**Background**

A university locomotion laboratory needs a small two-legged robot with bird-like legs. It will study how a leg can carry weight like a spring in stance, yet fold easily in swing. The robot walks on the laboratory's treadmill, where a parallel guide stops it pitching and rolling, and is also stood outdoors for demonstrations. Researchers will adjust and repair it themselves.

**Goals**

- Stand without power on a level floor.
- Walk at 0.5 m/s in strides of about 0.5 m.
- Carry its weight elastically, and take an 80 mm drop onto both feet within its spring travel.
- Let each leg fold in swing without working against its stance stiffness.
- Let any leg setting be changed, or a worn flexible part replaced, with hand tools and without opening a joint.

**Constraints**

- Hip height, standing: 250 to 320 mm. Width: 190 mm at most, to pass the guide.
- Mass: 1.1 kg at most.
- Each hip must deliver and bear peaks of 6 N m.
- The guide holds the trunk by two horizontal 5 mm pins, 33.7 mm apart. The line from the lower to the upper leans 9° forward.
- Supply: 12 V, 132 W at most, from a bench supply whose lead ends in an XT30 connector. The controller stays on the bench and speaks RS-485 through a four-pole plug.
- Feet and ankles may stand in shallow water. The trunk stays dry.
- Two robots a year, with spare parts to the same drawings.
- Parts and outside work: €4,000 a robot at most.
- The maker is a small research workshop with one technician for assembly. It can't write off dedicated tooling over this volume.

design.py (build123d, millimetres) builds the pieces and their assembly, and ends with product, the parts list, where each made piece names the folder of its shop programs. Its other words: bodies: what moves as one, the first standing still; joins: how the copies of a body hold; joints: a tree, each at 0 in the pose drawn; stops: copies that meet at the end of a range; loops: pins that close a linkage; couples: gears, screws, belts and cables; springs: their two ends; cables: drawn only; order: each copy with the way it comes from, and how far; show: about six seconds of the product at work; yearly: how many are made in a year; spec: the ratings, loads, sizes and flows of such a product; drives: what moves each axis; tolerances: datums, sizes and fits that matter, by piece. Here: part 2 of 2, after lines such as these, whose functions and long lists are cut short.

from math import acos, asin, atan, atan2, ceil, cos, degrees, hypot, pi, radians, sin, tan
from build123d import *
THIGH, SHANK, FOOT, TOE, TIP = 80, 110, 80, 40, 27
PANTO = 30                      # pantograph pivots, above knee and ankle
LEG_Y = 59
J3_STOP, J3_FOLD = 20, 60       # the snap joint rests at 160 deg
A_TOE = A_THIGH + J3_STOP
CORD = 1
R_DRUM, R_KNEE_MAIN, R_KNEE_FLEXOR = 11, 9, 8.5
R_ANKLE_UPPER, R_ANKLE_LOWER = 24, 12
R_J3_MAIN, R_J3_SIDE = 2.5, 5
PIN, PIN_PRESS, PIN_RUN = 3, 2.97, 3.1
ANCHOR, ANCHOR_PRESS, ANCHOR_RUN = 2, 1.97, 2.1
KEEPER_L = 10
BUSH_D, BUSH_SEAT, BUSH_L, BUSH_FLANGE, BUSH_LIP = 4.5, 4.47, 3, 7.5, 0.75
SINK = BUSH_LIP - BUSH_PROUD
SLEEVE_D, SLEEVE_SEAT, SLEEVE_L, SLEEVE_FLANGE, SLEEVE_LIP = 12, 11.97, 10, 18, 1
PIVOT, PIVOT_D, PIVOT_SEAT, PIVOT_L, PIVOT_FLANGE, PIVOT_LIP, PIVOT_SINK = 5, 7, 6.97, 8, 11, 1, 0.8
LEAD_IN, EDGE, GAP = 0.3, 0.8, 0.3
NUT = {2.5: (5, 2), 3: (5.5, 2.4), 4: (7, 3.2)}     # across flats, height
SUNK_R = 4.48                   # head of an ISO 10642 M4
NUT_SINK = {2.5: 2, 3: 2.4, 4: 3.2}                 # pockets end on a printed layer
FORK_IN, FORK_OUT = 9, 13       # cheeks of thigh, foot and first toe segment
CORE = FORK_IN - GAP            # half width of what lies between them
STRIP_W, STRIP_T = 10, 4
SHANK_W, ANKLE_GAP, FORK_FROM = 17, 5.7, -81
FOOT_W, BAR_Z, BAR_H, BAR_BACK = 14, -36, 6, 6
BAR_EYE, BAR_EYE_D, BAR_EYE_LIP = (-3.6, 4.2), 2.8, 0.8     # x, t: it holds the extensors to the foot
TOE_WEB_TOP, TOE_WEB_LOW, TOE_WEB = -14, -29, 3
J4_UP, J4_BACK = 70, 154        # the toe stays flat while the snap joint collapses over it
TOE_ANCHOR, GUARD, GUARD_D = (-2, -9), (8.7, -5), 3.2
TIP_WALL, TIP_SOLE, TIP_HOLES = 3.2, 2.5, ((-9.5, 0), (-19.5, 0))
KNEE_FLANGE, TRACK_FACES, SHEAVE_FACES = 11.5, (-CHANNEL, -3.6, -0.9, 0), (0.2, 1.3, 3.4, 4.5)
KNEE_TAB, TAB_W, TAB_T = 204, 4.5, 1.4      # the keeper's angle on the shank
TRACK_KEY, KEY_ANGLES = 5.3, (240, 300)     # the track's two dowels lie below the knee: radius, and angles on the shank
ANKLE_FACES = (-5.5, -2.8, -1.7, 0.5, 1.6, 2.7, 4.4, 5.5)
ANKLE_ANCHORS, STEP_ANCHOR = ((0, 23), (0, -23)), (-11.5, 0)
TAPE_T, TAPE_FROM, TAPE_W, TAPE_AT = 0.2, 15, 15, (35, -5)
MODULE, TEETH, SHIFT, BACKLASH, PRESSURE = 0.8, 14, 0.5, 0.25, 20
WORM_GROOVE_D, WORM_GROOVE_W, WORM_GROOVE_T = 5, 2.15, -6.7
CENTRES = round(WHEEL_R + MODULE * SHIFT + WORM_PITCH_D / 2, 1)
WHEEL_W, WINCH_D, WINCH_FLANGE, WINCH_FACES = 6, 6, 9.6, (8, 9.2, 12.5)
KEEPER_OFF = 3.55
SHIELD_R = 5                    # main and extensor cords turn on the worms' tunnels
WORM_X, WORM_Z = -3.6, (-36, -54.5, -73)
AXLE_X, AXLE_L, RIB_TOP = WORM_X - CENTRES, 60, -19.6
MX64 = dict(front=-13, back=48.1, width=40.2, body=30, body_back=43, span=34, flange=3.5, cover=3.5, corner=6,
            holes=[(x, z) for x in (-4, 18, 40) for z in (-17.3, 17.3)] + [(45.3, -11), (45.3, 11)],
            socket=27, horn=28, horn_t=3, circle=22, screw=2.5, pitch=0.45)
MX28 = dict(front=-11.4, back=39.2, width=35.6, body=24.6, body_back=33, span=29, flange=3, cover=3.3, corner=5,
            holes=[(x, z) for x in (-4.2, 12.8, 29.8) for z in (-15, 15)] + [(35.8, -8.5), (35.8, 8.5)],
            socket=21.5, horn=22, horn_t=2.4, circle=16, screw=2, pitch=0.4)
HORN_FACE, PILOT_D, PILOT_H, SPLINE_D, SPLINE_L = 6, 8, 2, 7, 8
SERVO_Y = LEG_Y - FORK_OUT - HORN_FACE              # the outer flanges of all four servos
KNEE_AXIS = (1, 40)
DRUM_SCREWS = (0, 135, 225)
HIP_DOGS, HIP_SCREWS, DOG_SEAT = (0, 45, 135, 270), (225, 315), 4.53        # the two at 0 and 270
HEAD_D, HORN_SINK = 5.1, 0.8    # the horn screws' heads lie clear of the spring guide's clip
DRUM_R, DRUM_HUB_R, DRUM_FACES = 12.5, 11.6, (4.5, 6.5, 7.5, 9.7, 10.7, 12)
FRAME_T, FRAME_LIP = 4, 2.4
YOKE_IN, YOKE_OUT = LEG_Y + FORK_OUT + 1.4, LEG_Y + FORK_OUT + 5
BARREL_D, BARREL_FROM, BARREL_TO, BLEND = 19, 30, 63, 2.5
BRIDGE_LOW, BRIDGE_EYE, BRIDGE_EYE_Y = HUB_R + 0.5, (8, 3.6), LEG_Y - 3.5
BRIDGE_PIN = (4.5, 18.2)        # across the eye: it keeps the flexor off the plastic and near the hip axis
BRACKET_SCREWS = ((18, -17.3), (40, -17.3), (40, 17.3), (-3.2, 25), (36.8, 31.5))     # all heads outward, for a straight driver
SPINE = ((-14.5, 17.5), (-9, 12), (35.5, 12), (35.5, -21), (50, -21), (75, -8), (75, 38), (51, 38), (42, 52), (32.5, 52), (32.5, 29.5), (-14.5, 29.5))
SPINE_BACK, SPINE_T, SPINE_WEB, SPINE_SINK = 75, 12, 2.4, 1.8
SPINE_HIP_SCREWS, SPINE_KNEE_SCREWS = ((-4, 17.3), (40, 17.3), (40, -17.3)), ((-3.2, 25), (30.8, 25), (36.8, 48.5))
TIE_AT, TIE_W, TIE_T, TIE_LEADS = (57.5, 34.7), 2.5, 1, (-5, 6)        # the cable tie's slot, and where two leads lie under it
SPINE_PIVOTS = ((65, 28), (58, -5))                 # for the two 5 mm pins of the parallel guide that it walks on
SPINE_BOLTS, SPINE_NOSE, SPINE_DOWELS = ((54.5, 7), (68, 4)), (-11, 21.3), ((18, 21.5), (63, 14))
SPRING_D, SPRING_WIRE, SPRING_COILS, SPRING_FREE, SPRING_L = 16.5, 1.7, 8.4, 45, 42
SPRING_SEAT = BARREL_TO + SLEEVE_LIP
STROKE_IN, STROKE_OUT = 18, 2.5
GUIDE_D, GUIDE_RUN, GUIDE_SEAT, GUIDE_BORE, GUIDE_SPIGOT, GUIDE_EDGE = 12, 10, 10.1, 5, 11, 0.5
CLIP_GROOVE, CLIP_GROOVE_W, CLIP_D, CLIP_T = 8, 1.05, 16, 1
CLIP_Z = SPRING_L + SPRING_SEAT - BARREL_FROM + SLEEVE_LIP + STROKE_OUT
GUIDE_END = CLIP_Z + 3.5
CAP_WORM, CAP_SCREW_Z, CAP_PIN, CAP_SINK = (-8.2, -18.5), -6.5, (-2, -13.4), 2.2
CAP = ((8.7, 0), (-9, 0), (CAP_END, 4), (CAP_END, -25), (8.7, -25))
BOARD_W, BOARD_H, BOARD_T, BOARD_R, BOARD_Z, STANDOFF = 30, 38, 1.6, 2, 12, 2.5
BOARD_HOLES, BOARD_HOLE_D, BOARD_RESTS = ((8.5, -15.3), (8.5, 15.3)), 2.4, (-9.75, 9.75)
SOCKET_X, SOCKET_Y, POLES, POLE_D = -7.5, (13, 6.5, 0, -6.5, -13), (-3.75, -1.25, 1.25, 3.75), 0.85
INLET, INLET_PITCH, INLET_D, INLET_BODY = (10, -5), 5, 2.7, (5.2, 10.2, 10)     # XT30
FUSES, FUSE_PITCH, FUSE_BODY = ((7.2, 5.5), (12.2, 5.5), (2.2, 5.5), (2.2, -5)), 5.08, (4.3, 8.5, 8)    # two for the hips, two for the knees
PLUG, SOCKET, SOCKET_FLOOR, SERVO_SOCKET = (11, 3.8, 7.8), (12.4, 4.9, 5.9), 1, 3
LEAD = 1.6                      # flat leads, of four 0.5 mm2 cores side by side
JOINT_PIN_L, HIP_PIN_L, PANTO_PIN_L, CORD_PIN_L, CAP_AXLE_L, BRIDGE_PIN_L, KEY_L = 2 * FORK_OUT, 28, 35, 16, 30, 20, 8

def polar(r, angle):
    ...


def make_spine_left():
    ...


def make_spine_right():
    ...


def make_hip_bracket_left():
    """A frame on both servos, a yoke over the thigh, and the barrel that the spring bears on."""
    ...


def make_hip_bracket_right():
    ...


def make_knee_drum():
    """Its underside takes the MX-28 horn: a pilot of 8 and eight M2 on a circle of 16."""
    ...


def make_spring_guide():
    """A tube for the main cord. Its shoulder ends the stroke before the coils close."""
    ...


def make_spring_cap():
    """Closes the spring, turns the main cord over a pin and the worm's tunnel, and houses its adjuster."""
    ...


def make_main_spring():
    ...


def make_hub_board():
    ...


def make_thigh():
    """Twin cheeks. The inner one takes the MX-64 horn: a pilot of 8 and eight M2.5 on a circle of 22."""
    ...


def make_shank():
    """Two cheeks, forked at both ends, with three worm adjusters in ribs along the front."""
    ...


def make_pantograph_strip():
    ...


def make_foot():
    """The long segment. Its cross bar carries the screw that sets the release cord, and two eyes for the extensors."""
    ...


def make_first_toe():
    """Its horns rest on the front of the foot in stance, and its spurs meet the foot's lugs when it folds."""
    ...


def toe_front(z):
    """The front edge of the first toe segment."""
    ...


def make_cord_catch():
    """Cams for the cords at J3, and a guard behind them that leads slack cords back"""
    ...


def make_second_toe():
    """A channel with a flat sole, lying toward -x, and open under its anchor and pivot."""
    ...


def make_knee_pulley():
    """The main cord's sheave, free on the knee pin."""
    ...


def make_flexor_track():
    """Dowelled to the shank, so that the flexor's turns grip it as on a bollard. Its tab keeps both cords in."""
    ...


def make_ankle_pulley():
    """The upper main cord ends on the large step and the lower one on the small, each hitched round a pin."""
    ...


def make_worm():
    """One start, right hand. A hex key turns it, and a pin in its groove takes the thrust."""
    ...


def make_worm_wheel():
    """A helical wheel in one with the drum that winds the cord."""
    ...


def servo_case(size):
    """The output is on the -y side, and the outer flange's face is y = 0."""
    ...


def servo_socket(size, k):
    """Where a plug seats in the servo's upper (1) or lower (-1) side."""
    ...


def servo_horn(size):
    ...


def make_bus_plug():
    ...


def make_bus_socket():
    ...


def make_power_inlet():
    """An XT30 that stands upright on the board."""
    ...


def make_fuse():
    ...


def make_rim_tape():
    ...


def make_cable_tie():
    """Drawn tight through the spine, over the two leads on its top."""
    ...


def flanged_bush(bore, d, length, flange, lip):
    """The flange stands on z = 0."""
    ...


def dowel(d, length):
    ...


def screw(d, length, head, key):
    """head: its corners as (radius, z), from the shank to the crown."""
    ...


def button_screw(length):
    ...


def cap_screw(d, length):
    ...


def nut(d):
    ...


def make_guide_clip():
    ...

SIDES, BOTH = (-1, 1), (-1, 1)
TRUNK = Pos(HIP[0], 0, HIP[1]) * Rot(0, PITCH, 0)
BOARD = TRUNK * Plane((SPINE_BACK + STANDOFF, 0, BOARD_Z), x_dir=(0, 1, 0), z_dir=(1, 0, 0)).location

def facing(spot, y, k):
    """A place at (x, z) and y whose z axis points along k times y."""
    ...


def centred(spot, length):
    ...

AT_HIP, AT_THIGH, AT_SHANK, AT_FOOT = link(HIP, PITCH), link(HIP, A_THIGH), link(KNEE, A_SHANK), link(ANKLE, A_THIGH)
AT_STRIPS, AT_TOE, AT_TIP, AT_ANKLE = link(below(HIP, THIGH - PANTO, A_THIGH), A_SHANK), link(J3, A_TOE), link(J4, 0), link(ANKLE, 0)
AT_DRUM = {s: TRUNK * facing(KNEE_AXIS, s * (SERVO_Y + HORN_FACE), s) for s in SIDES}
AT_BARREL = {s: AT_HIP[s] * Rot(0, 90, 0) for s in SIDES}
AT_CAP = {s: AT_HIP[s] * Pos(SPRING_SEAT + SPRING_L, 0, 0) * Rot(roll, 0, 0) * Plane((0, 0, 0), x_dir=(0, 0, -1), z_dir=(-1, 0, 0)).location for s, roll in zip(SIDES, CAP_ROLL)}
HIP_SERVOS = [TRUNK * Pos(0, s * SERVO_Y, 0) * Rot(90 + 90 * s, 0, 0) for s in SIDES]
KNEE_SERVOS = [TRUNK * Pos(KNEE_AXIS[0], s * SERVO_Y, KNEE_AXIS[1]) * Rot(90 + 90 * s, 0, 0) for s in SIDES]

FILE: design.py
ADJUSTERS = [place for s in SIDES for place in (*[AT_SHANK[s] * Pos(WORM_X, 0, z) for z in WORM_Z], AT_CAP[s] * Pos(CAP_WORM[0], 0, CAP_WORM[1]))]
KEEPERS = [place for s in SIDES for place in (
    *[AT_SHANK[s] * Pos(0.2 - SHANK_W / 2, -WORM_GROOVE_T, z + KEEPER_OFF) * Rot(0, 90, 0) for z in WORM_Z],
    AT_CAP[s] * Pos(CAP_WORM[0] + KEEPER_OFF, -WORM_GROOVE_T, CAP[-1][1] + 0.2))]
# Bushes: the link that holds a pair, where, the seat of their flanges, and 1 if these face outward
BUSH_PAIRS = ((AT_THIGH, (0, PANTO - THIGH), FORK_OUT - SINK, 1), (AT_SHANK, (0, 0), CORE - SINK, 1), (AT_SHANK, (0, -SHANK), CORE - SINK, 1),
              (AT_FOOT, (0, PANTO), FORK_OUT - SINK, 1), (AT_FOOT, (0, -FOOT), FORK_IN + SINK, -1), (AT_TOE, (0, -TOE), FORK_IN + SINK, -1))
BUSHES = [place for s in SIDES for place in (
    TRUNK * facing((0, 0), s * YOKE_IN, -s), *[at[s] * facing(spot, k * t, k * way) for at, spot, t, way in BUSH_PAIRS for k in BOTH])]
SOCKETS = [BOARD * Pos(SOCKET_X, y, BOARD_T) for y in SOCKET_Y]
PLUGS = [*[place * Pos(0, 0, SOCKET_FLOOR) for place in SOCKETS],
         *[place * servo_socket(MX28, -s) for place, s in zip(KNEE_SERVOS, SIDES)],
         *[place * servo_socket(MX64, s) for place, s in zip(HIP_SERVOS, SIDES)],
         AT_THIGH[-1] * Pos(0, -FORK_OUT - 6, -THIGH - 6) * Rot(0, 45, 0)]
AT_TRACK = {s: AT_SHANK[s] * Rot(0, -KNEE_TAB, 0) * facing((0, 0), 0, s) for s in SIDES}
RELEASE_Z = BAR_Z - 11


if __name__ == "__main__":
    hip_servo, hip_horn, knee_servo, knee_horn = servo_case(MX64), servo_horn(MX64), servo_case(MX28), servo_horn(MX28)
    drum, guide, cap, spring, clip = make_knee_drum(), make_spring_guide(), make_spring_cap(), make_main_spring(), make_guide_clip()
    thigh, shank, strip, foot, toe, tip = make_thigh(), make_shank(), make_pantograph_strip(), make_foot(), make_first_toe(), make_second_toe()
    knee_pulley, track, ankle_pulley, catch, tape = make_knee_pulley(), make_flexor_track(), make_ankle_pulley(), make_cord_catch(), make_rim_tape()
    worm, wheel, axle, plug, socket, fuse = make_worm(), make_worm_wheel(), dowel(PIN, AXLE_L), make_bus_plug(), make_bus_socket(), make_fuse()
    bush = flanged_bush(PIN, BUSH_D, BUSH_L, BUSH_FLANGE, BUSH_LIP)
    sleeve = flanged_bush(GUIDE_RUN, SLEEVE_D, SLEEVE_L, SLEEVE_FLANGE, SLEEVE_LIP)
    pivot_bush = flanged_bush(PIVOT, PIVOT_D, PIVOT_L, PIVOT_FLANGE, PIVOT_LIP)
    joint_pin, hip_pin, strip_pin, cap_pin, cap_axle, bridge_pin, pin_8 = (
        dowel(PIN, length) for length in (JOINT_PIN_L, HIP_PIN_L, PANTO_PIN_L, CORD_PIN_L, CAP_AXLE_L, BRIDGE_PIN_L, KEY_L))
    toe_anchor, anchor_4, anchor_6, keeper, track_key = (dowel(ANCHOR, length) for length in (CORD_PIN_L, 4, 6, KEEPER_L, KEY_L))
    m25x4, m25x6, m25x8, m25x12 = (button_screw(length) for length in (4, 6, 8, 12))
    m2x14, m25x3, m3x16, m3_nut, m4_nut = cap_screw(2, 14), cap_screw(2.5, 3), cap_screw(3, 16), nut(3), nut(4)
    m4x25 = screw(4, 25, ((2, 2 - SUNK_R), (SUNK_R, 0)), 2.5)
    tapping = screw(2.2, 6.5, ((1.1, 0), (2.1, 0), (2.1, 1), (1.4, 1.8)), 1.5)
    hip_t = SERVO_Y - MX64["span"]

    assembly = Compound(children=[
        TRUNK * make_spine_left(),  # Spine left-1
        TRUNK * make_spine_right(),  # Spine right-1
        TRUNK * make_hip_bracket_left(),  # Hip bracket left-1
        TRUNK * make_hip_bracket_right(),  # Hip bracket right-1
        *[place * hip_servo for place in HIP_SERVOS],  # Hip servo
        *[AT_THIGH[s] * facing((0, 0), -s * FORK_OUT, s) * hip_horn for s in SIDES],  # Hip horn
        *[place * knee_servo for place in KNEE_SERVOS],  # Knee servo
        *[AT_DRUM[s] * knee_horn for s in SIDES],  # Knee horn
        *[AT_DRUM[s] * drum for s in SIDES],  # Knee drum
        *[AT_DRUM[s] * Pos(*polar(MX28["circle"] / 2, a), DRUM_FACES[-1]) * m2x14 for s in SIDES for a in DRUM_SCREWS],  # Drum screw
        *[TRUNK * facing(spot, s * SPINE_SINK, -s) * m25x8 for s in SIDES for spot in SPINE_HIP_SCREWS],  # Hip servo screw
        *[TRUNK * facing(spot, s * SPINE_SINK, -s) * m25x12 for s in SIDES for spot in SPINE_KNEE_SCREWS],  # Knee servo screw
        *[TRUNK * facing(spot, s * (SERVO_Y + FRAME_T), s) * m25x8 for s in SIDES for spot in BRACKET_SCREWS],  # Bracket screw
        *[TRUNK * facing(spot, -5, 1) * pin_8 for spot in SPINE_DOWELS],  # Spine dowel
        *[TRUNK * facing(spot, -SPINE_T, -1) * m4x25 for spot in SPINE_BOLTS],  # Spine bolt
        *[TRUNK * facing(spot, SPINE_T - NUT_SINK[4], 1) * m4_nut for spot in SPINE_BOLTS],  # Spine nut
        *[TRUNK * facing(spot, s * (SPINE_T - PIVOT_SINK), s) * pivot_bush for s in SIDES for spot in SPINE_PIVOTS],  # Pivot bush
        *[TRUNK * facing(BRIDGE_PIN, s * (SERVO_Y + 0.2), s) * bridge_pin for s in SIDES],  # Bridge pin
        TRUNK * facing(SPINE_NOSE, -hip_t, -1) * m25x12,  # Nose screw-1
        TRUNK * facing(SPINE_NOSE, hip_t - NUT_SINK[2.5], 1) * Rot(0, 0, 90) * nut(2.5),  # Nose nut-1
        *[AT_BARREL[s] * place * sleeve for s in SIDES for place in (Pos(0, 0, BARREL_FROM) * Rot(180, 0, 0), Pos(0, 0, BARREL_TO))],  # Guide bush
        *[AT_BARREL[s] * Pos(0, 0, SPRING_SEAT) * spring for s in SIDES],  # Main spring
        *[AT_CAP[s] * guide for s in SIDES],  # Spring guide
        *[AT_BARREL[s] * Pos(0, 0, SPRING_SEAT + SPRING_L - CLIP_Z - CLIP_T) * clip for s in SIDES],  # Guide clip
        *[AT_CAP[s] * cap for s in SIDES],  # Spring cap
        *[AT_CAP[s] * facing((0, CAP_SCREW_Z), k * (CORE - CAP_SINK), k) * m25x4 for s in SIDES for k in BOTH],  # Cap screw
        *[AT_CAP[s] * centred(CAP_PIN, CORD_PIN_L) * cap_pin for s in SIDES],  # Cap pin
        *[AT_CAP[s] * Pos(CAP_WORM[0] - CENTRES, 0, CAP[-1][1]) * cap_axle for s in SIDES],  # Cap axle
        *[AT_THIGH[s] * Rot(0, 0, 90 + 90 * s) * thigh for s in SIDES],  # Thigh
        *[AT_THIGH[s] * facing(polar(MX64["circle"] / 2, a), -s * (FORK_IN + HORN_SINK), s) * m25x6 for s in SIDES for a in HIP_SCREWS],  # Horn screw
        *[AT_THIGH[s] * facing(polar(MX64["circle"] / 2, 90 - s * (a - 90)), -s * FORK_OUT, s) * m25x3 for s in SIDES for a in HIP_DOGS],  # Horn dog
        *[TRUNK * facing((0, 0), s * YOKE_OUT, -s) * hip_pin for s in SIDES],  # Hip pin
        *[AT_SHANK[s] * shank for s in SIDES],  # Shank
        *[AT_STRIPS[s] * Rot(0, 0, 90 + 90 * k) * Pos(0, STRIP_T - PANTO_PIN_L / 2, 0) * strip for s in SIDES for k in BOTH],  # Pantograph strip
        *[AT_STRIPS[s] * centred((0, z), PANTO_PIN_L) * strip_pin for s in SIDES for z in (0, -SHANK)],  # Pantograph pin
        *[AT_FOOT[s] * foot for s in SIDES],  # Foot
        *[AT_TOE[s] * toe for s in SIDES],  # First toe
        *[AT_TOE[s] * catch for s in SIDES],  # Cord catch
        *[AT_TIP[s] * tip for s in SIDES],  # Second toe
        *[at[s] * centred((0, 0), JOINT_PIN_L) * joint_pin for s in SIDES for at in (AT_SHANK, AT_FOOT)],  # Joint pin
        *[at[s] * centred((0, 0), JOINT_PIN_L) * joint_pin for s in SIDES for at in (AT_TOE, AT_TIP)],  # Toe pin
        *[place * centred(spot, CORD_PIN_L) * toe_anchor for s in SIDES for place, spot in ((AT_TOE[s], TOE_ANCHOR), (AT_TIP[s], TIP_HOLES[0]))],  # Toe anchor
        *[place * bush for place in BUSHES],  # Joint bush
        *[AT_TRACK[s] * knee_pulley for s in SIDES],  # Knee pulley
        *[AT_TRACK[s] * track for s in SIDES],  # Flexor track
        *[AT_SHANK[s] * facing(polar(TRACK_KEY, a), s * (GAP - CORE), s) * track_key for s in SIDES for a in KEY_ANGLES],  # Track dowel
        *[AT_ANKLE[s] * facing((0, 0), 0, s) * ankle_pulley for s in SIDES],  # Ankle pulley
        *[AT_ANKLE[s] * facing(ANKLE_ANCHORS[1], s * (sum(ANKLE_FACES[2:4]) / 2 - 2), s) * anchor_4 for s in SIDES],  # Rim anchor
        *[AT_ANKLE[s] * facing(STEP_ANCHOR, s * ANKLE_FACES[-1], -s) * anchor_6 for s in SIDES],  # Step anchor
        *[AT_ANKLE[s] * Rot(0, -a, 0) * facing((0, 0), 0, s) * tape for s, a in zip(SIDES, TAPE_AT)],  # Rim tape
        *[place * facing((0, 0), 0, -1) * Rot(0, 0, 180) * worm for place in ADJUSTERS],  # Worm
        *[place * Pos(-CENTRES, 0, 0) * wheel for place in ADJUSTERS],  # Worm wheel
        *[place * keeper for place in KEEPERS],  # Worm keeper
        *[AT_SHANK[s] * Pos(AXLE_X, 0, RIB_TOP - AXLE_L) * axle for s in SIDES],  # Adjuster axle
        *[AT_FOOT[s] * Pos(0, 0, RELEASE_Z) * Rot(180, 0, 0) * m3x16 for s in SIDES],  # Release screw
        *[AT_FOOT[s] * Pos(0, 0, BAR_Z + k * BAR_H / 2 - NUT[3][1]) * Rot(0, 0, 90) * m3_nut for s in SIDES for k in (1, -1)],  # Release nut
        BOARD * make_hub_board(),  # Hub board-1
        *[BOARD * Pos(x, y, BOARD_T) * tapping for x, y in BOARD_HOLES],  # Board screw
        *[place * socket for place in SOCKETS],  # Bus socket
        BOARD * Pos(*INLET, BOARD_T) * make_power_inlet(),  # Power inlet-1
        *[BOARD * Pos(x, y, BOARD_T) * fuse for x, y in FUSES[:2]],  # Hip fuse
        *[BOARD * Pos(x, y, BOARD_T) * fuse for x, y in FUSES[2:]],  # Knee fuse
        *[place * plug for place in PLUGS],  # Bus plug
        TRUNK * make_cable_tie(),  # Cable tie-1
    ])


# ================================================================ the product

WHITE, BLUE, BLACK, BRIGHT = "#f1efe4 plastic", "#1f8fe6 plastic", "#1b1b1d plastic", "zinc steel"
GROOVED = dict(finish="stainless steel", material="stainless steel 303")


def made(name, material, finish, **more):
    return {name: {"folder": name.lower().replace(" ", "_"), "material": material, "finish": finish, **more}}


def bought(what, *names, **more):
    return {name: {"bought": what, **more} for name in names}


def hard_pin(d, length, *names):
    return bought(f"hardened and ground stainless dowel pin, {d} m6 x {length}", *names, finish="stainless steel", material="stainless steel 420",
                  grams=round(0.0077 * pi * d * d / 4 * length, 1))


def servo(name, size, what, grams):
    flanges = [{"male": False, "d": 2.5, "pitch": 0.45, "from": [x, y, z], "to": [x, y + way * size["flange"], z]}
               for x, z in size["holes"] for y, way in ((0, 1), (size["span"], -1))]
    horn = [{"male": False, "d": size["screw"], "pitch": size["pitch"], "from": [*spot, 0], "to": [*spot, -size["horn_t"]]}
            for spot in (polar(size["circle"] / 2, a) for a in range(0, 360, 45))]
    return {**bought(what, f"{name} servo", finish=BLACK, material="PA6-GF30", grams=grams - 4, threads=flanges),
            **bought(what, f"{name} horn", finish="aluminium", material="aluminium 6061-T6", grams=4, threads=horn)}


PIECES = {
    **made("Spine left", "ABS", BLUE), **made("Spine right", "ABS", BLUE),
    **made("Hip bracket left", "ABS", WHITE), **made("Hip bracket right", "ABS", WHITE),
    **made("Knee drum", "ABS", BLUE), **made("Spring cap", "ABS", BLUE),
    **made("Spring guide", "aluminium 6061-T6", "aluminium",
           threads=[{"male": False, "d": 2.5, "pitch": 0.45, "from": [0, k * GUIDE_RUN / 2, CAP_SCREW_Z], "to": [0, k * GUIDE_BORE / 2, CAP_SCREW_Z]} for k in BOTH]),
    **made("Main spring", "spring steel", "#8fbf6a paint"),
    **made("Thigh", "ABS", BLACK), **made("Shank", "ABS", WHITE), **made("Pantograph strip", "ABS", WHITE), **made("Foot", "ABS", WHITE),
    **made("First toe", "ABS", WHITE), **made("Second toe", "ABS", WHITE), **made("Cord catch", "PA12", WHITE),
    **made("Knee pulley", "PA12", WHITE), **made("Ankle pulley", "PA12", WHITE), **made("Flexor track", "PA12", WHITE),
    **made("Worm", "stainless steel 303", "stainless steel"), **made("Worm wheel", "acetal (POM)", BLACK),
    **made("Hub board", "FR4", "#b5834a plastic"),
    **servo("Hip", MX64, "Dynamixel MX-64AR bus servo, 12 V 4.1 A, 6 N m, 200:1, magnetic encoder, RS-485", 165),
    **servo("Knee", MX28, "Dynamixel MX-28AR bus servo, 12 V 1.4 A, 2.5 N m, 193:1, magnetic encoder, RS-485", 77),
    **hard_pin(PIN, JOINT_PIN_L, "Joint pin", "Toe pin"), **hard_pin(PIN, HIP_PIN_L, "Hip pin"), **hard_pin(PIN, PANTO_PIN_L, "Pantograph pin"),
    **hard_pin(PIN, CORD_PIN_L, "Cap pin"), **hard_pin(PIN, CAP_AXLE_L, "Cap axle"), **hard_pin(PIN, AXLE_L, "Adjuster axle"),
    **hard_pin(PIN, BRIDGE_PIN_L, "Bridge pin"), **hard_pin(ANCHOR, CORD_PIN_L, "Toe anchor"),
    **bought("flanged polymer bush 5 x 7 x 8", "Pivot bush", finish="dark grey plastic", material="PA6", grams=0.3),
    **bought("flanged acetal bush 3 x 4.5 x 3", "Joint bush", finish="dark grey plastic", material="acetal (POM)", grams=0.08),
    **bought("flanged polymer bush 10 x 12 x 10", "Guide bush", finish="dark grey plastic", material="PA6", grams=0.7),
    **bought("Molex Mini-SPOX 5264 plug, 4 poles", "Bus plug", finish="white plastic", material="PA6", grams=0.5),
    **bought("Molex Mini-SPOX 5267 socket, 4 poles", "Bus socket", finish="white plastic", material="PA6", grams=0.4),
    **bought("XT30 inlet, upright, for a board", "Power inlet", finish="#f0c020 plastic", material="PA6", grams=1.5),
    **bought("slow fuse for a board, 3 A, wires 5.08 apart", "Hip fuse", finish="black plastic", material="PA6", grams=0.5),
    **bought("slow fuse for a board, 2 A, wires 5.08 apart", "Knee fuse", finish="black plastic", material="PA6", grams=0.5),
    **bought("self-adhesive cloth tape 15 wide", "Rim tape", finish="black fabric", material="fabric", grams=0.1, flexible=True),
    # Machine screws are bought with a nylon patch on the thread and go in dry. The release screws are plain, and held by their jam nuts; both are A4 stainless, for wet feet.
    **bought("ISO7380 M2.5x6", "Horn screw", finish=BRIGHT), **bought("ISO4762 M2.5x3", "Horn dog", finish=BRIGHT),
    **bought("ISO7380 M2.5x8", "Hip servo screw", "Bracket screw", finish=BRIGHT),
    **bought("ISO7380 M2.5x12", "Knee servo screw", "Nose screw", finish=BRIGHT), **bought("ISO7380 M2.5x4", "Cap screw", finish="blackened steel"),
    **bought("ISO4762 M2x14", "Drum screw", finish=BRIGHT), **bought("ISO4762 M3x16", "Release screw", finish="stainless steel"),
    **bought("ISO10642 M4x25", "Spine bolt", finish="blackened steel"), **bought("TAPPING 2.2x6.5", "Board screw"),
    **bought("ISO4032 M2.5", "Nose nut"), **bought("ISO4032 M3", "Release nut", finish="stainless steel"), **bought("ISO4032 M4", "Spine nut"),
    **bought("DIN6799 8", "Guide clip", finish="blackened steel"),
    **bought("ISO2338 3x8", "Spine dowel"), **bought("ISO2338 2x8", "Track dowel", finish="stainless steel"),
    **bought("grooved pin DIN 1473, 2 x 10", "Worm keeper", grams=0.25, finish="brass", material="brass C360"),
    **bought("grooved pin DIN 1473, 2 x 4", "Rim anchor", grams=0.1, **GROOVED), **bought("grooved pin DIN 1473, 2 x 6", "Step anchor", grams=0.15, **GROOVED),
    **bought("cable tie 2.5 x 100", "Cable tie", finish="black plastic", material="PA6", grams=0.25, flexible=True),
}


NAMES = dict(zip(SIDES, ("left", "right")))
ACROSS = [0, 1, 0]


def copies(name, s, count=1):
    """The names of a piece's copies on one side, which has count of them."""
    return [f"{name}-{count * (s > 0) + k + 1}" for k in range(count)]


def one(name, s):
    return copies(name, s)[0]


def point(place, x=0, y=0, z=0):
    return [round(v, 3) for v in (place * Pos(x, y, z)).position]


def way(place, x=0, y=0, z=0):
    return [round(v, 5) for v in (place * Pos(x, y, z)).position - place.position]


def hinge(name, on, moves, place, axis=ACROSS, **more):
    return {"name": name, "type": "hinge", "on": on, "moves": moves, "at": point(place), "axis": axis, **more}


def put(names, direction=None, travel=30, **more):
    step = {"put": [names] if isinstance(names, str) else names, **more}
    return {**step, "from": direction, "travel": travel} if direction else step


# ---- Cords
# 1 mm polyethylene fibre, 1,950 N. A cord's spliced eye is hitched round its pin or screw, and its plain end is knotted in its drum
# or on the toe's open anchor, so no pin is drawn to change a cord; drawn as plain ends
# Main cord: the spring stands 42 long under the robot's weight, and gives 65 N at full stroke, 130 N below the ankle.
# Flexor: 217 N at the servo's stall. Its turns on the fixed track leave about 90 N of that to the adjuster, 56 N to a tooth.
# Extensors: they span the ankle from eye to eye, 13 to 21 mm before its axis, and are taut with the knee 10 deg straighter than it stands.
# Release cord: 0.2 mm shorter than just taut, for standing and for walking. It brings J3 to 180 deg when the leg trails by 30.

def tangents(centres, radii):
    """Headings of a cord's straight runs from circle to circle."""
    return [atan2(b[1] - a[1], b[0] - a[0]) - asin((rb - ra) / hypot(b[0] - a[0], b[1] - a[1]))
            for a, b, ra, rb in zip(centres, centres[1:], radii, radii[1:])]


def lace(s, stations):
    """Points of a taut cord. A station is (body that the cord leaves along, place, (x, z), radius, t, extra turns):
    a positive radius is passed anticlockwise as seen from the left, and none is an end."""
    centres = [point(place, x, 0, z)[::2] for _, place, (x, z), *_ in stations]
    radii = [r + CORD / 2 * ((r > 0) - (r < 0)) for _, _, _, r, *_ in stations]
    headings = tangents(centres, radii)
    through = []
    for (body, _, _, _, t, turns), (x, z), r, arrive, leave in zip(stations, centres, radii, headings[:1] + headings, headings + headings[-1:]):
        sense = (r > 0) - (r < 0)
        wrap = (sense * (leave - arrive)) % (2 * pi) + 2 * pi * turns
        steps = ceil(wrap / radians(100)) if wrap * abs(r) > 0.3 else 0
        for k in range(steps + 1):
            a = arrive + sense * wrap * (k / steps if steps else 0.5)
            lane = t + (0.6 * (1 - 2 * k / steps) if turns else 0)
            carrier = through[-1][0] if 2 * k < steps and wrap * abs(r) > 7 else body
            through.append([carrier, [round(x + r * sin(a), 2), round(s * (LEG_Y + lane), 2), round(z - r * cos(a), 2)], [round(cos(a), 3), 0, round(sin(a), 3)]])
    return through


def winding(body, adjuster, k):
    """From the cord eye onto an adjuster's drum, on the side k of its axle."""
    r, start, end = (WINCH_D + CORD) / 2 + 0.05, SHIELD_R + 0.6, WINCH_FACES[0] - 0.6
    turn = [(k * 90 * (n + 1), start + (end - start) * n / 6) for n in range(7)]
    return [[body, point(adjuster, polar(r, a)[0] - CENTRES, polar(r, a)[1], z), way(adjuster, *polar(1, a + 90 * k))] for a, z in turn]


def backward(through):
    return [[body, spot, [-v for v in heading]] for body, spot, heading in reversed(through)]


def rolling(sheave, k, through):
    """Where a cord runs onto a free sheave, at its point k."""
    body, spot, heading = through[k]
    return [*through[:k], [body, [round(p - 4 * h, 2) for p, h in zip(spot, heading)], heading], [sheave, spot, heading], *through[k + 1:]]

def cords(s):
    thigh, shank, foot, toe, tip, plunger, drum, pulley = (f"{NAMES[s]} {part}" for part in ("thigh", "shank", "foot", "first toe", "second toe", "plunger", "drum", "ankle pulley"))
    *on_shank, in_cap = ADJUSTERS[4 * (s > 0):][:4]
    O, pin, cap, side_lane = (0, 0), PIN / 2, AT_CAP[s], (WINCH_D + CORD) / 2 + 0.05
    upper_t, lower_t = sum(ANKLE_FACES[2:4]) / 2, ANKLE_FACES[5] + 0.6
    bend, shield = pin + CORD / 2, SHIELD_R + 0.6
    down_the_leg = lace(s, [(plunger, cap, (0, GUIDE_END - 1), 0, 0, 0), (thigh, AT_HIP[s], O, pin, 0.3, 0), (shank, AT_SHANK[s], O, R_KNEE_MAIN, sum(SHEAVE_FACES[1:3]) / 2, 0),
                            (pulley, AT_ANKLE[s], O, -R_ANKLE_UPPER, upper_t, 0), (pulley, AT_ANKLE[s], polar(R_ANKLE_UPPER + 0.52, -86), 0, upper_t, 0)])
    upper = [*backward(winding(plunger, in_cap, 1)),
             *[[plunger, point(in_cap, x * shield, 2.5, z * shield), way(in_cap, z, 0, -x)] for x, z in (polar(1, a) for a in (90, 60))],
             [plunger, point(cap, CAP_PIN[0], 1.5, CAP_PIN[1] - bend), way(cap, x=1)], [plunger, point(cap, 0, 0, CAP_PIN[1]), way(cap, z=1)],
             *rolling(f"{NAMES[s]} knee pulley", 3, down_the_leg)]
    to_anchor = [(tip, AT_TIP[s], O, -pin, 0, 0), (tip, AT_TIP[s], (TIP_HOLES[0][0], -1.6), 0, 0, 0)]
    lower = lace(s, [(pulley, AT_ANKLE[s], polar(R_ANKLE_LOWER + 0.52, 172), 0, lower_t, 0), (foot, AT_ANKLE[s], O, -R_ANKLE_LOWER, lower_t, 0),
                     (toe, AT_TOE[s], O, -R_J3_MAIN, 0, 0), *to_anchor])
    release = lace(s, [(foot, AT_FOOT[s], (3.4, RELEASE_Z + 1), 0, 0, 0), (toe, AT_TOE[s], O, -R_J3_SIDE, 3, 0), *[(*station[:4], 2.5, 0) for station in to_anchor]])
    drum_t = SERVO_Y + HORN_FACE + DRUM_FACES[2] + 0.7 - LEG_Y
    flexor = lace(s, [(drum, AT_HIP[s], (KNEE_AXIS[0] - R_DRUM - 0.52, KNEE_AXIS[1]), 0, drum_t, 0), ("trunk", AT_HIP[s], KNEE_AXIS, -R_DRUM, drum_t, 0),
                      ("trunk", AT_HIP[s], BRIDGE_PIN, pin, BRIDGE_EYE_Y - LEG_Y, 0), (thigh, AT_HIP[s], O, -pin, -2.5, 0),
                      (shank, AT_SHANK[s], O, -R_KNEE_FLEXOR, sum(TRACK_FACES[1:3]) / 2, 1),
                      (shank, on_shank[0], (-3.2, SHIELD_R + 4.2), -3, -side_lane, 0), (shank, on_shank[0], (-CENTRES, shield), 0, -side_lane, 0)])[:-1]
    flexor += winding(shank, on_shank[0], -s)
    lip_x, lip_z = BAR_EYE[0] - BAR_EYE_D / 2 - BAR_EYE_LIP + 0.2, BAR_H / 2 - BAR_EYE_LIP
    first = [(shank, on_shank[1], (-CENTRES, shield), 0, -side_lane, 0), *[(shank, place, O, -SHIELD_R - 0.1, -4.15, 0) for place in on_shank[1:]],
             (foot, AT_FOOT[s], (lip_x, BAR_Z + lip_z), -BAR_EYE_LIP, -BAR_EYE[1] - CORD / 2, 0),
             (toe, AT_TOE[s], O, R_J3_SIDE, -3.3, 0), (toe, AT_TOE[s] * Pos(TOE_ANCHOR[0], 0, TOE_ANCHOR[1]), polar(1.6, 90 + A_TOE), 0, -3.3, 0)]
    second = [(shank, on_shank[2], (-CENTRES, shield), 0, -side_lane, 0), (shank, on_shank[2], O, -SHIELD_R - 0.1, -3.35, 0),
              *[(foot, AT_FOOT[s], (lip_x, BAR_Z + k * lip_z), -BAR_EYE_LIP, CORD / 2 - BAR_EYE[1], 0) for k in (1, -1)],
              *[(toe, AT_TOE[s], (toe_front(z) + TOE_WEB - 2.6, z), -3, -2.5, 0) for z in (TOE_WEB_TOP - 1.5, TOE_WEB_LOW + 1.7)],
              (tip, AT_TIP[s], (TIP_HOLES[0][0], 1.6), 0, -2.5, 0)]
    extensors = [backward(winding(shank, place, -s)) + lace(s, stations)[1:] for place, stations in zip(on_shank[1:], (first, second))]
    return [{"d": CORD, "finish": "#e9e6a0 fabric", "through": through} for through in (upper, lower, release, flexor, *extensors)]


# ---- Leads
# One rail: 12 V from the bench supply, 11 A with all servos stalled, into the XT30 inlet J6. The supply's own latching switch
# is the stop; supply and its lead are off the robot. Each servo holds its driver and encoder, and a four-core lead brings it
# ground, 12 V and the RS-485 pair, behind a slow fuse of its own: J1 right knee and J3 left knee (1.4 A; F1, F3, 2 A), J4 left hip
# and J5 right hip (4.1 A; F4, F5, 3 A). The hip fuses are rated as the servos' own 3 A plugs are: they ride out a stall until
# the servo shuts off on overload, and open on a lasting fault.
# J2 takes the pair and ground to the controller, by the lead that hangs at the left knee. There are no brakes or fans.

def lead(first, last, *between):
    """From one plug to another; between are (body, place, point, heading)."""
    start, end = PLUGS[first - 1], PLUGS[last - 1]
    through = [["trunk", point(start, z=PLUG[2]), way(start, z=1)], *[[body, point(place, *spot), way(place, *heading)] for body, place, spot, heading in between],
               [between[-1][0], point(end, z=PLUG[2]), way(end, z=-1)]]
    return {"d": LEAD, "finish": "black rubber", "through": through}


def on_trunk(*stations):
    return [("trunk", TRUNK, spot, heading) for spot, heading in stations]


TIED = [((TIE_AT[0], y, SPINE[6][1] + LEAD / 2), (-1, 0, 0)) for y in TIE_LEADS]
LEADS = [
    lead(1, 7, *on_trunk(((92.9, -7.5, 30), (0, 0, 1)), ((86, -4, 37), (-1, 0.5, 0.3)), TIED[1], ((48, 16, 44), (-0.4, 0.7, 0.6)), ((40, 23, 56), (-0.6, 0.1, 0.8)), ((27.5, 25.5, 62.1), (-1, 0, 0)))),
    lead(3, 6, *on_trunk(((92.9, -12.5, 12), (0, -1, 0)), ((87, -18, 12.5), (-1, 0, 0.1)), ((56, -19, 29), (-0.5, 0, 1)), ((44, -23, 52), (-0.6, -0.1, 1)), ((27.5, -25.5, 62.1), (-1, 0, 0)))),
    lead(4, 8, *on_trunk(((92.9, -12.5, 5.5), (0, -1, 0)), ((87, -18, 4), (-1, 0, -0.5)), ((62, -23, -16), (-1, 0, -0.7)), ((32, -23, -24.8), (-1, 0, 0)))),
    lead(5, 9, *on_trunk(((92.9, -2.5, -1), (0, 1, 0)), ((92.9, 12.5, -1), (0, 1, 0)), ((87, 18, -2), (-1, 0, -0.3)), ((62, 23, -16), (-1, 0, -0.7)), ((32, 23, -24.8), (-1, 0, 0)))),
    lead(2, 10, *on_trunk(((92.9, -12.5, 18.5), (0, -1, 0)), ((86, -18.5, 22), (-1, 0, 0.7)), ((72, -12, 38), (-0.7, 0.6, 0.4)), TIED[0], ((48.5, -5, 44.2), (-0.55, 0, 0.85)),
                          ((37.5, -5, 55.3), (-1, 0, 0.2)), ((0, -5, 56), (-1, 0, -0.2)),
                          ((-15.5, -7, 40), (-0.2, -0.1, -1)), ((-17.5, -9, 10), (0, -0.1, -1)), ((-14, -22, -22), (0.4, -0.6, -0.7))),
         *[("left thigh", AT_THIGH[-1], spot, heading) for spot, heading in (((11, 14, -36), (0.5, -1, -0.2)), ((13, -12, -39), (0, -1, -0.2)), ((14, -20, -60), (0, 0, -1)))]),
]

# ---- Bodies, joints and the order of assembly
BODIES, JOINS, JOINTS, STOPS, LOOPS, COUPLES, DRIVES, SPRINGS = {"trunk": []}, [], [], [], [], [], [], []
HALVES, LIMBS = [], []
KNEE_RATIO = (R_KNEE_FLEXOR + CORD / 2) / (R_DRUM + CORD / 2)
AFT, ALOFT = way(TRUNK, x=1), way(TRUNK, z=1)

for s in SIDES:
    name, out, inward = NAMES[s], [0, s, 0], [0, -s, 0]
    spine, bracket = f"Spine {name}-1", f"Hip bracket {name}-1"
    (thigh, shank, foot, toe, tip, catch, drum, guide, cap, spring, clip, knee_pulley, ankle_pulley, track, axle, cap_axle, cap_pin, hip_pin, tape, rim_anchor, step_anchor, release) = (
        one(piece, s) for piece in ("Thigh", "Shank", "Foot", "First toe", "Second toe", "Cord catch", "Knee drum", "Spring guide", "Spring cap", "Main spring", "Guide clip", "Knee pulley",
                                    "Ankle pulley", "Flexor track", "Adjuster axle", "Cap axle", "Cap pin", "Hip pin", "Rim tape", "Rim anchor", "Step anchor", "Release screw"))
    hip_unit, knee_unit = ([one(f"{axis} {part}", s) for part in ("servo", "horn")] for axis in ("Hip", "Knee"))
    knee_pin, ankle_pin, snap_pin, toe_pin = copies("Joint pin", s, 2) + copies("Toe pin", s, 2)
    hip_bush, *bushes = copies("Joint bush", s, 13)
    thigh_bushes, shank_bushes, foot_bushes, toe_bushes = bushes[:2], bushes[2:6], bushes[6:10], bushes[10:]
    strips, strip_pins, anchors, sleeves, cap_screws, nuts = (copies(piece, s, 2) for piece in ("Pantograph strip", "Pantograph pin", "Toe anchor", "Guide bush", "Cap screw", "Release nut"))
    worms, wheels, keepers, dogs = (copies(piece, s, 4) for piece in ("Worm", "Worm wheel", "Worm keeper", "Horn dog"))
    horn_screws, pivots, track_dowels, bridge_pin = copies("Horn screw", s, 2), copies("Pivot bush", s, 2), copies("Track dowel", s, 2), one("Bridge pin", s)

    BODIES.update({f"{name} {body}": members for body, members in {
        "thigh": [thigh, hip_unit[1], hip_pin, knee_pin, *thigh_bushes, *horn_screws, *dogs] + ["Bus plug-10"] * (s < 0),
        "shank": [shank, axle, track, *track_dowels, *shank_bushes, *keepers[:3]],
        "pantograph": [*strips, *strip_pins],
        "foot": [foot, ankle_pin, release, *nuts, *foot_bushes],
        "first toe": [toe, catch, snap_pin, anchors[0], *toe_bushes],
        "second toe": [tip, toe_pin, anchors[1]],
        "drum": [drum, knee_unit[1], *copies("Drum screw", s, 3)],
        "plunger": [guide, cap, clip, cap_pin, cap_axle, keepers[3], *cap_screws],
        "knee pulley": [knee_pulley], "ankle pulley": [ankle_pulley, tape, rim_anchor, step_anchor]}.items()})
    for host, pressed in ((spine, pivots), (bracket, [hip_bush, bridge_pin, *sleeves]), (thigh, [hip_pin, knee_pin, *thigh_bushes]),
                          (shank, [axle, *track_dowels, *shank_bushes, *keepers[:3]]), (track, track_dowels),
                          *[(strip, strip_pins) for strip in strips], (foot, [ankle_pin, *foot_bushes]), (toe, [snap_pin, anchors[0], *toe_bushes]),
                          (tip, [toe_pin, anchors[1]]), (cap, [cap_pin, cap_axle, keepers[3]]), (ankle_pulley, [rim_anchor, step_anchor])):
        JOINS += [[piece, host, "press"] for piece in pressed]
    JOINS += [[tape, ankle_pulley, "glue"]]

    JOINTS += [
        hinge(f"{name} hip", "trunk", f"{name} thigh", AT_THIGH[s], range=[-60, 80]),
        # The knee has no stop: the flexor ends its bending, and the extensors, as they are set, its straightening.
        hinge(f"{name} knee", f"{name} thigh", f"{name} shank", AT_SHANK[s], range=[-71, 24]),
        hinge(f"{name} ankle", f"{name} shank", f"{name} foot", AT_FOOT[s]),
        hinge(f"{name} pantograph", f"{name} thigh", f"{name} pantograph", AT_STRIPS[s]),
        # Cords and the ground move both toe joints, and J4 has no stop
        hinge(f"{name} snap", f"{name} foot", f"{name} first toe", AT_TOE[s], range=[-J3_STOP - J3_FOLD, 0], holds_by="load", lifted=True),
        hinge(f"{name} toe", f"{name} first toe", f"{name} second toe", AT_TIP[s], range=[-J4_BACK, J4_UP], holds_by="load", lifted=True),
        hinge(f"{name} drum", "trunk", f"{name} drum", AT_DRUM[s]),
        hinge(f"{name} knee pulley", f"{name} thigh", f"{name} knee pulley", AT_SHANK[s]),
        hinge(f"{name} ankle pulley", f"{name} foot", f"{name} ankle pulley", AT_ANKLE[s]),
        # Cap and guide can also be turned about their axis, against the friction of the spring's ends
        {"name": f"{name} spring", "type": "slide", "on": "trunk", "moves": f"{name} plunger", "at": point(AT_BARREL[s], z=BARREL_TO), "axis": AFT, "range": [-STROKE_IN, STROKE_OUT]},
    ]
    LOOPS += [{"between": [f"{name} pantograph", f"{name} foot"], "at": point(AT_FOOT[s], z=PANTO), "axis": ACROSS}]
    STOPS += [{"joint": f"{name} snap", "at": at, "between": [toe, foot]} for at in (0, -J3_STOP - J3_FOLD)]
    STOPS += [{"joint": f"{name} spring", "at": -STROKE_IN, "between": [guide, sleeves[1]]}, {"joint": f"{name} spring", "at": STROKE_OUT, "between": [clip, sleeves[0]]}]
    # The flexor only pulls. Each cord also winds 0.035 mm a degree on the hip pin, which these ratios leave out
    # The main cord rolls the knee pulley as the spring moves. Spring and ankle pulley follow four joints at once: see clutch().
    COUPLES += [{"follows": f"{name} drum", "drive": f"{name} knee", "ratio": round(KNEE_RATIO, 3), "cable": True},
                {"follows": f"{name} knee pulley", "drive": f"{name} spring", "ratio": round(degrees(1 / (R_KNEE_MAIN + CORD / 2)), 2), "cable": True}]
    for job, host, worm, wheel, place in zip(("flexor", "first extensor", "second extensor", "main cord"), ("shank",) * 3 + ("plunger",), worms, wheels, ADJUSTERS[4 * (s > 0):]):
        BODIES.update({f"{name} {job} worm": [worm], f"{name} {job} wheel": [wheel]})
        JOINTS += [hinge(f"{name} {job} worm", f"{name} {host}", f"{name} {job} worm", place, way(place, y=-1)),
                   hinge(f"{name} {job} wheel", f"{name} {host}", f"{name} {job} wheel", place * Pos(-CENTRES, 0, 0), way(place, z=1))]
        COUPLES += [{"follows": f"{name} {job} wheel", "drive": f"{name} {job} worm", "ratio": 1 / TEETH, "between": [wheel, worm]}]
    DRIVES += [{"joint": f"{name} hip", "by": hip_unit, "rated": 1.2, "peak": 6, "speed": 378},
               {"joint": f"{name} knee", "by": knee_unit, "rated": round(0.5 * KNEE_RATIO, 2), "peak": round(2.5 * KNEE_RATIO, 2), "speed": round(330 / KNEE_RATIO)}]
    SPRINGS += [{"copy": spring, "from": ["trunk", point(AT_BARREL[s], z=SPRING_SEAT)], "to": [f"{name} plunger", point(AT_CAP[s])]}]

    def pairs(bushes, sense=1, travel=5):
        return [put(bushes[n::2], [0, k * sense, 0], travel) for n, k in enumerate(BOTH)]

    def fit_adjusters(place, worms, keepers, keeper_way, wheels, axle, axle_way):
        return [put(worms, way(place, y=-1), 20), put(keepers, keeper_way, 12), put(wheels, way(place, x=-1), 15), put(axle, axle_way, 65)]

    HALVES += [{"group": f"{name} half", "steps": [
        put(spine), put(pivots, out, 10), put(hip_unit, out, 10), put(dogs, out, 8), put(knee_unit, out, 10),
        put(copies("Hip servo screw", s, 3) + copies("Knee servo screw", s, 3), inward, 15),
        put(["Spine dowel-1", "Spine dowel-2"], inward, 10) if s < 0 else put(["Spine nut-1", "Spine nut-2", "Nose nut-1"], out, 45)]}]
    LIMBS += [
        {"group": f"{name} thigh", "steps": [put(thigh), *pairs(thigh_bushes)]},
        {"group": f"{name} hip", "steps": [put(bracket), put(bridge_pin, inward, 25), put(hip_bush, inward, 5), put(sleeves[0], way(TRUNK, x=-1), 12), put(sleeves[1], AFT, 12),
                                           put(f"@{name} thigh", way(AT_THIGH[s], z=-1), 45), put(hip_pin, out, 30)]},
        put(f"@{name} hip", out, 12), put(copies("Bracket screw", s, 5), out, 45), put(horn_screws, out, 35),
        put(drum, out, 10), put(copies("Drum screw", s, 3), out, 16),
        {"group": f"{name} shank", "steps": [put(shank), *pairs(shank_bushes),
                                             *fit_adjusters(AT_SHANK[s], worms[:3], keepers[:3], way(AT_SHANK[s], x=-1), wheels[:3], axle, way(AT_SHANK[s], z=1)),
                                             put(track, way(AT_SHANK[s], z=1), 30), put(track_dowels, inward, 10)]},
        put(f"@{name} shank", way(AT_SHANK[s], z=-1), 30), put(knee_pulley, way(AT_SHANK[s], z=1), 30), put(knee_pin, out, 28),
        {"group": f"{name} foot", "steps": [put(foot), *pairs(foot_bushes[:2]), *pairs(foot_bushes[2:], -1, 4), put(nuts[0], way(AT_FOOT[s], z=1), 6), put(nuts[1], way(AT_FOOT[s], x=-1), 15),
                                            put(release, way(AT_FOOT[s], z=-1), 20)]},
        {"group": f"{name} ankle pulley", "steps": [put(ankle_pulley), put(rim_anchor, inward, 6), put(step_anchor, inward, 10), put(tape, way(AT_ANKLE[s] * Rot(0, -TAPE_AT[s > 0], 0), x=1), 12)]},
        put([f"@{name} ankle pulley"], way(AT_SHANK[s], z=-1), 40),
        put(f"@{name} foot", way(AT_FOOT[s], z=-1), 70), put(ankle_pin, out, 28),
        {"group": f"{name} toes", "steps": [put(toe), *pairs(toe_bushes, -1, 4), put(catch, way(AT_TOE[s], z=1), 25), put(anchors[0], out, 25),
                                            put(tip, [-1, 0, 0], 20), put([toe_pin, anchors[1]], out, 28)]},
        put(f"@{name} toes", way(AT_FOOT[s], x=-1, z=-0.3), 30), put(snap_pin, out, 28),
        put(strip_pins, out, 36), *[put(strip, [0, k, 0], 5) for strip, k in zip(strips, BOTH)],
        {"group": f"{name} plunger", "steps": [put(cap), put(cap_pin, way(AT_CAP[s], y=1), 22),
                                               *fit_adjusters(AT_CAP[s], worms[3], keepers[3], way(AT_CAP[s], z=-1), wheels[3], cap_axle, way(AT_CAP[s], z=-1)),
                                               put(guide, way(AT_CAP[s], z=1), 15), *[put(screw_, way(AT_CAP[s], y=k), 8) for screw_, k in zip(cap_screws, BOTH)],
                                               put(spring, way(AT_CAP[s], z=1), 90)]},
        put(f"@{name} plunger", AFT, 45), put(clip, ALOFT, 20),
    ]

sockets, plugs = [f"Bus socket-{n + 1}" for n in range(5)], [f"Bus plug-{n + 1}" for n in range(10)]
power = ["Power inlet-1", "Hip fuse-1", "Hip fuse-2", "Knee fuse-1", "Knee fuse-2"]
JOINS += [[f"Spine dowel-{n}", "Spine left-1", "press"] for n in (1, 2)] + [[soldered, "Hub board-1", "solder"] for soldered in (*sockets, *power)]
# The plugs hold by their friction locks and contacts, and pull out by hand
JOINS += [[plug_, host, "press"] for plug_, host in zip(plugs, [*sockets, "Knee servo-1", "Knee servo-2", "Hip servo-1", "Hip servo-2"])]
JOINS += [["Cable tie-1", "Spine left-1", "tie"]]
ORDER = [*HALVES, put("@left half"), put("@right half", ACROSS, 15), put(["Spine bolt-1", "Spine bolt-2", "Nose screw-1"], [0, -1, 0], 50), *LIMBS,
         {"group": "hub", "steps": [put("Hub board-1"), put([*sockets, *power], AFT, 8)]}, put("@hub", AFT, 15), put(["Board screw-1", "Board screw-2"], AFT, 15),
         put(plugs[:5], AFT, 12), put(plugs[5:7], ALOFT, 12), put(plugs[7:9], way(TRUNK, z=-1), 12),
         put(plugs[9], [0, -1, 0], 12), put("Cable tie-1", in_place="tied")]


# ---- The main cord as a clutch

def taut(centres, radii):
    """Length of a cord off a drum, round those of the circles that it touches, to an anchor."""
    headings = tangents(centres, radii)
    wraps = [((leave - arrive) * r / abs(r) + pi) % (2 * pi) - pi for arrive, leave, r in zip(headings, headings[1:], radii[1:])]
    if wraps and min(wraps) < 0:
        k = wraps.index(min(wraps)) + 1
        return taut(centres[:k] + centres[k + 1:], radii[:k] + radii[k + 1:])
    runs = [(b[0] - a[0]) * cos(h) + (b[1] - a[1]) * sin(h) for a, b, h in zip(centres, centres[1:], headings)]
    return radii[0] * headings[0] + sum(runs) + sum(wrap * abs(r) for wrap, r in zip(wraps, radii[1:]))


def lower_cord(snap, toe):
    """From the ankle pulley's small step, behind J3 or before the catch's guard, and under J4 to the anchor."""
    first = Pos(0, 0, -FOOT) * Rot(0, J3_STOP + snap, 0)
    second = first * Pos(0, 0, -TOE) * Rot(0, toe - A_TOE, 0)
    spots = [(0, 0), *[point(place, x, 0, z)[::2] for place, (x, z) in ((first, (0, 0)), (first, GUARD), (second, (0, 0)), (second, TIP_HOLES[0]))]]
    return taut(spots, [-R_ANKLE_LOWER - CORD / 2, -R_J3_MAIN - CORD / 2, (GUARD_D + CORD) / 2, -(PIN + CORD) / 2, 0])


def clutch(hip, knee, snap, toe):
    """A leg's pose, with the places that the main cord gives its spring and ankle pulley."""
    upper, lower = R_ANKLE_UPPER + CORD / 2, R_ANKLE_LOWER + CORD / 2
    bent = radians(hip) * (PIN + CORD) / 2 + radians(knee) * (R_KNEE_MAIN + CORD / 2 + upper)
    freed = (lower_cord(0, 0) - lower_cord(snap, toe)) * upper / lower
    spring = min(bent + freed, STROKE_OUT)
    return {"hip": hip, "knee": knee, "snap": snap, "toe": toe, "spring": round(spring, 1), "ankle pulley": round(degrees((bent - spring) / upper), 1)}


GAIT = [clutch(hip=24, knee=10, snap=0, toe=-24),       # touch-down, with the extensors taut
        clutch(hip=10, knee=-14, snap=0, toe=-10),      # the spring takes the load
        clutch(hip=-30, knee=-2, snap=-20, toe=50),     # the release cord has drawn the snap joint straight
        clutch(hip=-22, knee=-8, snap=-46, toe=68),     # the hip turns forward, and the joint collapses over the flat toe
        clutch(hip=19, knee=-48, snap=-72, toe=-125),   # the knee servo lifts the slack leg
        clutch(hip=38, knee=-13, snap=-30, toe=-70)]    # the extensors bring the toes forward
CROUCH, REST = clutch(hip=13, knee=-28, snap=0, toe=-13), clutch(0, 0, 0, 0)


def both(left, right, seconds):
    return {"move": {f"{name} {joint}": value for name, pose in (("left", left), ("right", right)) for joint, value in pose.items()}, "seconds": seconds}


SHOW = [*[both(GAIT[(n + 2) % 6], GAIT[(n + 5) % 6], 0.4) for n in range(12)], both(CROUCH, CROUCH, 0.6), both(REST, REST, 0.6)]

product = {
    # It stands unpowered. To walk, the two bushed pivots in its spine are pinned to the treadmill's parallel guide, which keeps it from pitching and rolling.
    "name": "Biped", "yearly": 2, "pieces": PIECES, "bodies": BODIES, "joins": JOINS, "joints": JOINTS, "stops": STOPS, "loops": LOOPS,
    "couples": COUPLES, "drives": DRIVES, "springs": SPRINGS, "cables": [*cords(-1), *cords(1), *LEADS], "order": ORDER, "show": SHOW,
    # With the track on the knee pin, the reamer is run through shank and track together before the two dowels go in.
    "tolerances": {"together": [["Shank", "Flexor track"]]},
    "spec": {"grams": 950, "volts": 12, "watts": 132, "loads": [{"joint": f"{name} hip", "newton_metres": 6} for name in NAMES.values()]},
}
